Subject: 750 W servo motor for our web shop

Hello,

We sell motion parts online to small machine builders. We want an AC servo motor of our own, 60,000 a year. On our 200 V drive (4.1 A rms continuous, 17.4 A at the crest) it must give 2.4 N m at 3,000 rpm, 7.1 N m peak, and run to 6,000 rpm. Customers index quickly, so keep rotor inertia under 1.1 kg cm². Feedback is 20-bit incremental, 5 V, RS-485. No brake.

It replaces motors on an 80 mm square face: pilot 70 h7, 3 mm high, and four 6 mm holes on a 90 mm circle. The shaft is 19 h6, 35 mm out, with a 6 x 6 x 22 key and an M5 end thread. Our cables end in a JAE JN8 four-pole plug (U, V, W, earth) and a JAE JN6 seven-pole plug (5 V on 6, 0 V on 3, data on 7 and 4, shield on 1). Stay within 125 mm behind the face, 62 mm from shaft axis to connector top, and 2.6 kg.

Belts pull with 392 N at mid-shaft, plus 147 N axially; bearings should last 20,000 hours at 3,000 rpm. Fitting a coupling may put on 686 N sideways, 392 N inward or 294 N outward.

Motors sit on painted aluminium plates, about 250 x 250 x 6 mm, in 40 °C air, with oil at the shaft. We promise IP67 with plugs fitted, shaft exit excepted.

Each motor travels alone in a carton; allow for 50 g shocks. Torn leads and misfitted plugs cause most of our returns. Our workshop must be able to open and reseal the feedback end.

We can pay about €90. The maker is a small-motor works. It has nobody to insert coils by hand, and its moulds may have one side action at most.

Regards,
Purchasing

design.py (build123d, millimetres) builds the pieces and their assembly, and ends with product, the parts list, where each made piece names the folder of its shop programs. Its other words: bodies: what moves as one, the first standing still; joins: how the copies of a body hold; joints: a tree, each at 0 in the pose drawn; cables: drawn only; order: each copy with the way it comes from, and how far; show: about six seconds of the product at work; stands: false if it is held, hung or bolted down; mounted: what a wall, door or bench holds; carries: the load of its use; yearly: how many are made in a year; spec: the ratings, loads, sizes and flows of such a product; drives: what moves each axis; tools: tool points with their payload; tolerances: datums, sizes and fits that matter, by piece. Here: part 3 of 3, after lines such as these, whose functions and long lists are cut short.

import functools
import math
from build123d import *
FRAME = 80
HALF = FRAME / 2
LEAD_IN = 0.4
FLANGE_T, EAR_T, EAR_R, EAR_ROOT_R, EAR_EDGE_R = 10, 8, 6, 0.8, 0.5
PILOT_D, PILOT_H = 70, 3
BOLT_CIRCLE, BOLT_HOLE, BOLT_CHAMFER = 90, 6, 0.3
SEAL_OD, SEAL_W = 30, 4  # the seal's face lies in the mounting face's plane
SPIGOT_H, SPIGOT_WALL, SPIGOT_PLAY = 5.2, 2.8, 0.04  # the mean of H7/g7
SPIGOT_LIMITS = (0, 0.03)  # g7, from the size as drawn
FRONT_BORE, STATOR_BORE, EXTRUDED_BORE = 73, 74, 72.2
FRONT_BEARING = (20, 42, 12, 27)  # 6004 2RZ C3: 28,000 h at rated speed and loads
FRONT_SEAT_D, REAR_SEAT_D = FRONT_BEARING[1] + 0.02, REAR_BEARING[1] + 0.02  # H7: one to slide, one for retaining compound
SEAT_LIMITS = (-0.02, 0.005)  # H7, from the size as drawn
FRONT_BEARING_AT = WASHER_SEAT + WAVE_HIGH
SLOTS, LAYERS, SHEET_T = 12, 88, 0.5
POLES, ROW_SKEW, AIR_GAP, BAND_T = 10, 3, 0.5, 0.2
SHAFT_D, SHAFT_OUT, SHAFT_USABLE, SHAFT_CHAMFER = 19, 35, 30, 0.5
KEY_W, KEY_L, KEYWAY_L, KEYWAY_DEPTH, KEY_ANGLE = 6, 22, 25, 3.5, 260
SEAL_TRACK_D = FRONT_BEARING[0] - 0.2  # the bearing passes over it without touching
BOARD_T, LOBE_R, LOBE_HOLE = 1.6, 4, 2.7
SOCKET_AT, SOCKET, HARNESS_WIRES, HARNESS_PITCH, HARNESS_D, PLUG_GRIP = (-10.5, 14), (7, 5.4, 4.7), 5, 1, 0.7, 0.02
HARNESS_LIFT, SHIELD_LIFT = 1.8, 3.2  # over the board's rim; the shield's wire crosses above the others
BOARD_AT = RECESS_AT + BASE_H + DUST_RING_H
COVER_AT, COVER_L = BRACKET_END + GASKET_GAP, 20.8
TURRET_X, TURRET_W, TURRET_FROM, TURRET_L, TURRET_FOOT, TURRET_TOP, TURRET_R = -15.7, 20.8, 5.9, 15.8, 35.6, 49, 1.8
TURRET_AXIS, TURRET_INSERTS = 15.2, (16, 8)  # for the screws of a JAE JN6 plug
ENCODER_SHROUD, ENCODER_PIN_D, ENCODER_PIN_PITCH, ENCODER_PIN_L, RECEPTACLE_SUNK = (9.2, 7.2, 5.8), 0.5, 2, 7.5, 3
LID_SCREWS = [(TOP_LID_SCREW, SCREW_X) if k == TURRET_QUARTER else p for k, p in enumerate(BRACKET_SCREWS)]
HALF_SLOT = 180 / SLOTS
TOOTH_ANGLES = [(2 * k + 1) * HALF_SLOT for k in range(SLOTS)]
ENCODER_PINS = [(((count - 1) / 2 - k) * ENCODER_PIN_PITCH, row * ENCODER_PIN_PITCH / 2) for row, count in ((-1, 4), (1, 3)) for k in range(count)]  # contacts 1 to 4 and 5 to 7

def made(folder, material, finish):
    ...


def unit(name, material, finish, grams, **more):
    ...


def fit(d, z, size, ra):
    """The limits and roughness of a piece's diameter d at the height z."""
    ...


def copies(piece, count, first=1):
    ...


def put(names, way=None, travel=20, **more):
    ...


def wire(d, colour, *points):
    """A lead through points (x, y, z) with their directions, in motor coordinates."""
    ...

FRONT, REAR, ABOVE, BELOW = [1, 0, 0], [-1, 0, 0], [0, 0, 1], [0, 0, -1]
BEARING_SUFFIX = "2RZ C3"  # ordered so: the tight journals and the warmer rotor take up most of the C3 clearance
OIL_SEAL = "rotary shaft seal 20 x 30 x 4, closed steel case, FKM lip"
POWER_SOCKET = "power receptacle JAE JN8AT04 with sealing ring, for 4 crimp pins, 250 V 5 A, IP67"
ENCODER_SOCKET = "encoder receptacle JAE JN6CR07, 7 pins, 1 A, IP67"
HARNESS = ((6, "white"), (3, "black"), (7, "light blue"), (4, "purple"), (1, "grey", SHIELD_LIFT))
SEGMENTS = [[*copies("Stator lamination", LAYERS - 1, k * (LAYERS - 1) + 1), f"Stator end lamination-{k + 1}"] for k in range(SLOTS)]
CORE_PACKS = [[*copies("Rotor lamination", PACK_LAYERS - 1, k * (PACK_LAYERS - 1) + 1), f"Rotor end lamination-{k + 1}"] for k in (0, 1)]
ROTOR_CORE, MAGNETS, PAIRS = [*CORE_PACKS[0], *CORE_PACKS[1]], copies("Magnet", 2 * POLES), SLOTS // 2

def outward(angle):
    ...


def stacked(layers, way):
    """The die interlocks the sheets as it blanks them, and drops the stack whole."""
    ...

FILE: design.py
def segment_steps(k):
    return [*stacked(SEGMENTS[k], REAR), put(f"Tooth insulator-{k + 1}", FRONT, 10), put(f"Tooth insulator-{SLOTS + k + 1}", REAR, 10), put(f"Terminal pin-{k + 1}", REAR, 10),
            *[put(f"Slot liner-{2 * k + side + 1}", outward(TOOTH_ANGLES[k] + turn), 15) for side, turn in enumerate((90, -90))]]


def closed(groups, first, teeth):
    """Groups of so many teeth each, from the tooth first on, pushed together square to their joints."""
    return [put(groups[0]), *[put(group, outward(TOOTH_ANGLES[first + k * teeth] - HALF_SLOT + 90), 15) for k, group in enumerate(groups) if k]]


def harness_wire(k, contact, colour, lift=HARNESS_LIFT):
    """From pole k + 1 of the board's socket to that contact of the receptacle."""
    pin = ENCODER_PINS[contact - 1]
    x, z = SOCKET_AT[0] - (k - HARNESS_WIRES // 2) * HARNESS_PITCH, COVER_AT + TURRET_AXIS - pin[1]
    return wire(HARNESS_D, colour, ((x, SOCKET_AT[1] + SOCKET[1] / 2 + 1.8, BOARD_AT + BOARD_T + SOCKET[2] / 2), (0, 1, 0)),
                ((x, 24, BOARD_AT + BOARD_T + lift), (0, 1, -0.25)), ((TURRET_X + pin[0], HALF - 4, z), (0, 1, 0)),
                ((TURRET_X + pin[0], TURRET_TOP - RECEPTACLE_SUNK - 0.5, z), (0, 1, 0)))


product = {
    "name": "AC servo motor, 750 W, 200 V, 80 mm frame",
    "yearly": 60000,
    "pieces": {
        "Front flange": made("front_flange", "aluminium A380", "aluminium"),
        "Housing": made("housing", "aluminium 6063-T6", "satin aluminium"),
        "Rear bracket": made("rear_bracket", "aluminium A380", "aluminium"),
        "Bearing retainer": made("bearing_retainer", "structural steel S355", "zinc steel"),
        "Stator lamination": made("stator_lamination", "electrical steel M400-50A", "steel"),
        "Stator end lamination": made("stator_end_lamination", "electrical steel M400-50A", "steel"),
        "Tooth insulator": made("tooth_insulator", "PA6 V0", "#ece6d2 plastic"),
        "Slot liner": made("slot_liner", "PET", "#f1eee2 plastic"),  # faced with aramid paper, class F
        "Connection ring": made("connection_ring", "FR4", "green"),
        "Earth strap": made("earth_strap", "brass C260", "tinned"),
        "Power lead": made("power_lead", "copper", "tinned"),
        "Shaft": made("shaft", "steel C45", "steel"),
        "Rotor lamination": made("rotor_lamination", "electrical steel M400-50A", "steel"),
        "Rotor end lamination": made("rotor_end_lamination", "electrical steel M400-50A", "steel"),
        "Balance ring": made("balance_ring", "stainless steel 304", "stainless steel"),
        "Encoder base": made("encoder_base", "PPS-GF40", "#4a4038 plastic"),
        "Dust ring": made("dust_ring", "PPS-GF40", "black plastic"),
        "Encoder hub": made("encoder_hub", "aluminium 6061-T6", "aluminium"),
        "Detector board": made("detector_board", "FR4", "green"),
        "Encoder board": made("encoder_board", "FR4", "green"),
        "Encoder housing": made("encoder_housing", "PBT-GF30 V0", "black plastic"),
        "Lid": made("lid", "steel DC01", "black paint"),
        "Housing gasket": made("housing_gasket", "foam", "black rubber"),  # both cover gaskets are closed-cell fluorosilicone sponge, good for oil and 180 C, and soft enough for the thin lid
        "Lid gasket": made("lid_gasket", "foam", "black rubber"),
        # Wire, resin, adhesive, tape and putty are bought in bulk, and the maker winds or pours them in place
        "Coil": unit("enamelled copper winding wire 0.71 mm, grade 2, class F, 2 x 50 turns", "copper", "copper", 43.5),
        "Potting": unit("heat-conducting epoxy potting resin, class F", "epoxy", "#5b544a plastic", 60),
        "Terminal pin": unit("barbed terminal pin 1 x 7, tinned brass", "brass, tinned", "tinned", 0.05),
        "Stator dowel": {"bought": "ISO2338 2.5x5"},
        "Magnet": unit("neodymium arc magnet N45SH, 10.2 x 21.8 x 3", "neodymium", "nickel", 4),
        "Magnet adhesive": unit("one-part heat-curing epoxy resin for bonding magnets, with 0.1 mm spacer beads, 180 C", "epoxy", "#b8b29c plastic", 0.45),
        "Magnet band": unit("resin-bonded glass banding tape 22 x 0.2", "glass fibre", "#e3d9a8 plastic", 1),
        "Balance weight": unit("epoxy balancing putty", "epoxy", "#3f6fb0 plastic", 0.03),
        "Key": unit("parallel key DIN6885 A 6 x 6 x 22, steel C45", "steel C45", "steel", 5.8),
        "Front bearing outer ring": {"bought": "BEARING 6004", "suffix": BEARING_SUFFIX},  # each outer ring is drawn with its balls, as one ring, and its seals
        "Front bearing inner ring": {"bought": "BEARING 6004", "suffix": BEARING_SUFFIX},
        "Rear bearing outer ring": {"bought": "BEARING 6202", "suffix": BEARING_SUFFIX},
        "Rear bearing inner ring": {"bought": "BEARING 6202", "suffix": BEARING_SUFFIX},
        "Wave washer": unit("wave spring washer for bearing 6004, 41.6 x 35 x 0.5, 75 N", "spring steel", "bright steel", 1.6, flexible=True),
        "Circlip": unit("shaft circlip DIN 471 15 x 1, groove 14.3 x 1.1", "spring steel", "blackened spring steel", 0.7, flexible=True),
        "Bearing shim": unit("shim ring 15 x 21 x 0.5, steel, DIN 988", "steel", "steel", 0.65),
        "Oil seal case": unit(OIL_SEAL, "steel", "bright steel", 3.1),
        "Oil seal lip": unit(OIL_SEAL, "rubber FKM", "black rubber", 0.7),  # it runs at 6.2 m/s at top speed
        "Front O-ring": {"bought": "ORING 71x1", "material": "rubber FKM"},
        "Rear O-ring": {"bought": "ORING 72x1", "material": "rubber FKM"},
        # Each line is divided by 1024, which gives 20 bits; the three tracks give the rotor's angle at rest, within 30 electrical degrees
        "Code disc": unit("chrome-on-glass code disc 33 x 12 x 1, 1024 lines, index, and U V W commutation tracks for 10 poles", "glass", "clear", 1.9),
        "Gap shim": unit("shim ring 8 x 14 x 0.5, steel, DIN 988", "steel", "steel", 0.4),
        "Emitter": unit("point-source infrared LED with collimating lens, TO-46, 850 nm, 50 mA, 125 C", "steel", "nickel", 0.3),
        "Board stacker": unit("board stacking pin header 2x6, 1.27 mm pitch, 1 A, 125 C", "brass", "black plastic", 0.3),
        "Stacker socket": unit("pin header, female 2x6, 1.27 mm pitch, 4.3 mm high, 1 A, 125 C", "brass", "black plastic", 0.3),
        "Harness socket": unit("board socket Molex Pico-Clasp 202396-0507, 5 poles, 1 A, 105 C", "PA6", "white plastic", 0.2),
        "Harness plug": unit("keyed crimp plug Molex Pico-Clasp 501330-0500, 5 poles, 1 A, 105 C", "PA6", "white plastic", 0.1),
        "Power receptacle": unit(POWER_SOCKET, "PBT-GF30 V0", "black plastic", 4.5),
        "Power pin": unit("crimp pin contact for JAE JN8, 1 mm, gilt, for wire of 0.5 mm2, 250 V 5 A", "brass", "gold", 0.06),
        "Power seal": unit(POWER_SOCKET, "rubber FKM", "black rubber", 0.06),
        "Encoder receptacle": unit(ENCODER_SOCKET, "PBT-GF30 V0", "black plastic", 1),
        "Encoder pin": unit(ENCODER_SOCKET, "brass", "gold", 0.012),
        "Toothed washer": unit("serrated lock washer DIN 6798 A M3, 3.2 x 6 x 0.4", "spring steel", "zinc steel", 0.05),
        "Earth screw": {"bought": "ISO7045 M3x8", "finish": "zinc steel"},
        "Bracket screw": {"bought": "ISO4762 M4x14", "finish": "blackened steel"},
        "Bracket washer": unit("small washer ISO 7092 M4, 4.3 x 8 x 0.5", "steel", "zinc steel", 0.14),
        "Retainer screw": {"bought": "ISO7045 M2.5x6", "finish": "zinc steel"},
        "Encoder screw": {"bought": "ISO7045 M2.5x25", "finish": "zinc steel"},
        "Detector screw": {"bought": "TAPPING 2.2x6.5", "finish": "zinc steel"},
        "Hub screw": {"bought": "ISO4762 M3x8", "finish": "blackened steel"},
        "Foot screw": {"bought": "ISO7045 M2.5x10", "finish": "blackened steel"},
        "Small washer": unit("small washer ISO 7092 M2.5, 2.7 x 5 x 0.5", "steel", "blackened steel", 0.05),
        "Lid screw": {"bought": "ISO7045 M2.5x6", "finish": "blackened steel"},
        "Lock washer": unit("spring lock washer M2.5, DIN 127 B, 2.6 x 5.1 x 0.6", "spring steel", "blackened steel", 0.07),
        "Through screw": {"bought": "ISO7045 M2.5x30", "finish": "blackened steel"},
        "Receptacle screw": {"bought": "ISO7045 M2.5x8", "finish": "stainless steel"},
        "Lid insert": {"bought": "INSERT M2.5x4"},
        "Turret insert": {"bought": "INSERT M2x4"},
    },
    "bodies": {
        "frame": ["Housing-1"],
        "rotor": ["Shaft-1", "Key-1", *ROTOR_CORE, *MAGNETS, *copies("Magnet adhesive", 2), *copies("Magnet band", 2), *copies("Balance ring", 2), *copies("Balance weight", 2),
                  "Front bearing inner ring-1", "Rear bearing inner ring-1", "Bearing shim-1", "Circlip-1", "Gap shim-1", "Encoder hub-1", "Code disc-1", "Hub screw-1"],
    },
    "joins": [
        *[[a, b, "crimp"] for stack in (*SEGMENTS, *CORE_PACKS) for a, b in zip(stack, stack[1:])],  # interlocked in the die
        # A laser seam runs down each joint of the closed ring, and the hot housing is shrunk onto it over retaining compound.
        *[[SEGMENTS[k - 1][end], SEGMENTS[k][end], "weld"] for k in range(SLOTS) for end in (0, -1)],
        *[[stack[end], "Housing-1", "glue"] for stack in SEGMENTS for end in (0, -2)],
        ["Stator dowel-1", "Housing-1", "press"],
        *[[f"Tooth insulator-{end * SLOTS + k + 1}", SEGMENTS[k][-end], "press"] for end in (0, 1) for k in range(SLOTS)],
        *[[f"Terminal pin-{k + 1}", f"Tooth insulator-{SLOTS + k + 1}", "press"] for k in range(SLOTS)],
        *[[f"Coil-{k // 2 + 1}", f"Tooth insulator-{end * SLOTS + k + 1}", "tie"] for end in (0, 1) for k in range(SLOTS)],
        *[[f"Coil-{k // 4 + 1}", f"Slot liner-{k + 1}", "tie"] for k in range(2 * SLOTS)],
        *[[f"Terminal pin-{k + 1}", part, "solder"] for k in range(SLOTS) for part in (f"Coil-{k // 2 + 1}", "Connection ring-1")],
        *[[part, "Connection ring-1", "solder"] for part in ("Earth strap-1", *copies("Power lead", 4))],
        *[[pin, lead, "crimp"] for pin, lead in zip(copies("Power pin", 4), copies("Power lead", 4))],
        *[[pin, "Power receptacle-1", "press"] for pin in copies("Power pin", 4)],  # the barbs on their barrels aren't drawn
        *[["Potting-1", part, "glue"] for part in ("Housing-1", "Connection ring-1", "Earth strap-1", *copies("Coil", PAIRS))],
        *[[disc, "Shaft-1", "press"] for disc in (*ROTOR_CORE, *copies("Balance ring", 2), "Key-1", "Front bearing inner ring-1", "Rear bearing inner ring-1")],
        ["Rear bearing outer ring-1", "Rear bracket-1", "glue"],  # retaining compound
        # Each row of magnets is bedded in epoxy on its pack: at top speed a magnet pulls with 30 N on 210 mm2
        *[[f"Magnet adhesive-{k + 1}", sheet, "glue"] for k, pack in enumerate(CORE_PACKS) for sheet in pack],
        *[[magnet, f"Magnet adhesive-{k // POLES + 1}", "glue"] for k, magnet in enumerate(MAGNETS)],
        *[[magnet, f"Magnet band-{k // POLES + 1}", "glue"] for k, magnet in enumerate(MAGNETS)],
        *[[f"Balance ring-{end + 1}", CORE_PACKS[end][0], "glue"] for end in (0, 1)],  # with the magnets' adhesive
        *[[f"Balance weight-{k}", f"Balance ring-{k}", "glue"] for k in (1, 2)],
        ["Oil seal case-1", "Front flange-1", "press"],
        ["Code disc-1", "Encoder hub-1", "glue"],
        # Thread lock that a driver can undo, on the machine screws without a lock washer; under the power receptacle it also seals the holes
        ["Hub screw-1", "Shaft-1", "glue"],  # it clamps the hub with 1.4 N m, against 0.03 at the hardest reversal
        *[[screw, "Housing-1", "glue"] for screw in (*copies("Bracket screw", 8), *copies("Receptacle screw", 2))],
        *[[screw, "Rear bracket-1", "glue"] for screw in (*copies("Retainer screw", 3), *copies("Encoder screw", 3))],
        *[[screw, bush, "glue"] for screw, bush in zip(copies("Lid screw", 4), copies("Lid insert", 4))],
        # Both plugs are held by their spring contacts, and come out by hand
        ["Harness plug-1", "Harness socket-1", "press"],
        ["Board stacker-1", "Stacker socket-1", "press"],
        ["Stacker socket-1", "Detector board-1", "solder"],
        *[[part, "Encoder board-1", "solder"] for part in ("Board stacker-1", "Emitter-1", "Harness socket-1")],
        # The inserts are knurled, and melted in
        *[[bush, "Encoder housing-1", "press"] for bush in (*copies("Lid insert", len(LID_SCREWS)), *copies("Turret insert", 4))],
        ["Encoder receptacle-1", "Encoder housing-1", "glue"],  # bedded in sealant
    ],
    # The output end and the pilot, which the user's parts fit; the seal's track; and the seats and registers that hold the shaft square to the flange
    "tolerances": {
        "Shaft": {"features": [fit(SHAFT_D, -SHAFT_OUT / 2, "h6", 0.8), fit(SEAL_TRACK_D, SEAL_W / 2, "h8", 0.4)]},
        "Front flange": {"features": [fit(PILOT_D, -PILOT_H / 2, "h7", 1.6), fit(FRONT_SEAT_D, FRONT_BEARING_AT + FRONT_BEARING[2] / 2, SEAT_LIMITS, 0.8),
                                      fit(FRONT_BORE - SPIGOT_PLAY, FLANGE_T + SPIGOT_H - 2 * LEAD_IN, SPIGOT_LIMITS, 1.6)]},
        "Rear bracket": {"features": [fit(REAR_SEAT_D, 0, SEAT_LIMITS, 1.6), fit(STATOR_BORE - SPIGOT_PLAY, 2 * LEAD_IN - SPIGOT_H, SPIGOT_LIMITS, 1.6)]},
    },
    "joints": [{"name": "shaft", "type": "hinge", "on": "frame", "moves": "rotor", "at": [0, 0, HALF], "axis": [1, 0, 0]}],
    "drives": [{"joint": "shaft", "by": [SEGMENTS[0][LAYERS // 4], "Magnet-1"], "rated": 2.4, "peak": 7.1, "speed": 36000, "brake": False}],
    "tools": [{"on": "Shaft-1", "at": [SHAFT_OUT / 2, 0, HALF], "payload_kg": 40}],
    # Power: three phases from the servo drive, 200 V, 4.1 A rms and 17.4 A at the peak. The leads of pins U, V and W, 0.5 mm2 each, are soldered to the connection ring,
    #   which joins the six coil pairs in star. The fourth pin is earth: it shares a land with the strap, which has its own screw in the rear bracket.
    #   U, V, W on pins 1, 2, 3 turn the shaft clockwise, seen from its end (IEC 60034-8), and the disc's three tracks follow in that order.
    # Encoder: 5 V, 0.15 A at most, from the servo drive, by five wires (5 V, 0 V, RS-485 pair, shield) to the encoder board, which feeds the emitter
    #   and, through the board stacker, the detector. The motor has no brake or fan. Fuses, overload trip and stop circuit (safe torque off) are the drive's.
    "cables": [harness_wire(k, *lead) for k, lead in enumerate(HARNESS)],
    "order": [
        put("Housing-1"), put("Stator dowel-1", ABOVE),
        *[{"group": f"segment {k + 1}", "steps": segment_steps(k)} for k in range(SLOTS)],
        # The two segments of a pair are wound while swung apart, and are then shut
        *[{"group": f"pair {k + 1}", "steps": [*closed([f"@segment {2 * k + 1}", f"@segment {2 * k + 2}"], 2 * k, 1), put(f"Coil-{k + 1}", in_place="wound")]}
          for k in range(PAIRS)],
        *[{"group": f"half {k + 1}", "steps": closed([f"@pair {3 * k + n}" for n in (1, 2, 3)], PAIRS * k, 2)} for k in (0, 1)],
        {"group": "ring", "steps": [put("Connection ring-1"), put("Earth strap-1", REAR)]},
        {"group": "stator", "steps": [*closed(["@half 1", "@half 2"], 0, PAIRS), put("@ring", REAR)]},
        put("@stator", REAR, 70),
        # The receptacle's leads are soldered through the housing's open end, in plain view, and then the resin is poured round a mandrel
        *[{"group": f"contact {k}", "steps": [put(f"Power lead-{k}"), put(f"Power pin-{k}", ABOVE, 10)]} for k in range(1, 5)],
        {"group": "power receptacle", "steps": [put(["Power receptacle-1", "Power seal-1"]), *[put(f"@contact {k}", BELOW) for k in range(1, 5)]]},
        put("@power receptacle", ABOVE), put(copies("Receptacle screw", 2), ABOVE), put("Potting-1", in_place="poured"),
        {"group": "front end", "steps": [put("Front flange-1"), put("Front O-ring-1", REAR), put("Wave washer-1", REAR)]},
        put("@front end", FRONT), put(copies("Bracket screw", 4), FRONT),
        {"group": "rear end", "steps": [
            put("Rear bracket-1"), put(["Rear bearing outer ring-1", "Rear bearing inner ring-1"], REAR), put("Bearing retainer-1", REAR),
            put(copies("Retainer screw", 3), REAR), put("Rear O-ring-1", FRONT)]},
        *[{"group": f"pack {k + 1}", "steps": stacked(CORE_PACKS[k], way)} for k, way in enumerate((REAR, FRONT))],
        {"group": "rotor", "steps": [
            put("Shaft-1"), put("Balance ring-1", REAR, 80), put("@pack 1", REAR, 80), put("@pack 2", REAR, 60),
            *[put(bed, in_place="poured") for bed in copies("Magnet adhesive", 2)],
            *[put(magnet, outward(KEY_ANGLE + (k // POLES - 0.5) * ROW_SKEW + k * 360 / POLES), 10) for k, magnet in enumerate(MAGNETS)],
            put("Balance ring-2", REAR, 30), put("Magnet band-1", in_place="wound"), put("Magnet band-2", in_place="wound"),
            put("Balance weight-1", FRONT, 5), put("Balance weight-2", REAR, 5), put(["Front bearing outer ring-1", "Front bearing inner ring-1"], FRONT, 60),
            put("@rear end", REAR, 30), put("Bearing shim-1", REAR), put("Circlip-1", REAR)]},
        # The front bearing leads the finished rotor through the stator's bore, and keeps the magnets off the teeth
        put("@rotor", REAR, 125),
        put(copies("Bracket washer", 4), REAR), put(copies("Bracket screw", 4, 5), REAR), put("Toothed washer-1", REAR), put("Earth screw-1", REAR),
        put(["Oil seal case-1", "Oil seal lip-1"], FRONT, 45), put("Key-1", outward(KEY_ANGLE), 10),
        {"group": "detector", "steps": [put("Detector board-1"), put("Stacker socket-1", REAR)]},
        put("Encoder base-1", REAR), put("@detector", REAR), put(copies("Detector screw", 2), REAR),
        put("Gap shim-1", REAR), put("Encoder hub-1", REAR), put("Hub screw-1", REAR),
        # With the hub tight, the shaft is turned under a camera and the disc is pushed until its track runs true within 0.002; then its glue is cured
        put("Code disc-1", REAR), put("Dust ring-1", REAR),
        {"group": "board", "steps": [put("Encoder board-1"), put("Emitter-1", FRONT), put("Board stacker-1", FRONT), put("Harness socket-1", REAR)]},
        put("@board", REAR), put(copies("Encoder screw", 3), REAR, 30),
        {"group": "cover", "steps": [
            put("Encoder housing-1"), put(copies("Lid insert", len(LID_SCREWS)), REAR), put(copies("Turret insert", 4), ABOVE),
            put(["Encoder receptacle-1", *copies("Encoder pin", len(ENCODER_PINS))], ABOVE), put("Housing gasket-1", FRONT)]},
        put("@cover", REAR, 30), put(copies("Small washer", 3), REAR), put(copies("Lock washer", 3), REAR),
        put(copies("Foot screw", 3), REAR, 30),
        put("Harness plug-1", path=[[0, 0, 5], [-15, 0, 0]]), put("Lid gasket-1", REAR), put("Lid-1", REAR), put(copies("Lid screw", 4), REAR),
        put("Small washer-4", REAR), put("Lock washer-4", REAR), put("Through screw-1", REAR, 35),
    ],
    "show": [{"move": {"shaft": -170}, "seconds": 1}, {"move": {"shaft": -80}, "seconds": 0.7}, {"move": {"shaft": -260}, "seconds": 0.8},
             {"move": {"shaft": 1180}, "seconds": 2.5, "steady": True}, {"move": {"shaft": 720}, "seconds": 1}],
    "carries": [{"on": ["Shaft-1"], "newtons": 392}],
    "stands": False,
    "mounted": ["Front flange-1"],
    "spec": {
        # IP67 holds with both plugs fitted, and leaves out the shaft's exit
        "size": [147, FRAME, None], "grams": 2300, "volts": 200, "watts": 750, "ip": 67,
        "mates": [["Front flange-1", f"PCD {BOLT_CIRCLE}"], ["Shaft-1", "M5"]],
        # Peak torque, and the shaft loads allowed while a coupling is fitted; in running they are 392 N radial and 147 N axial
        "loads": [{"joint": "shaft", "newton_metres": 7.1}, {"on": "Shaft-1", "newtons": 686, "way": [0, 0, -1], "at": [SHAFT_OUT / 2, 0, HALF]},
                  {"on": "Shaft-1", "newtons": 392, "way": REAR, "at": [SHAFT_OUT, 0, HALF]}, {"on": "Shaft-1", "newtons": 294, "way": FRONT, "at": [SHAFT_OUT, 0, HALF]}],
    },
}
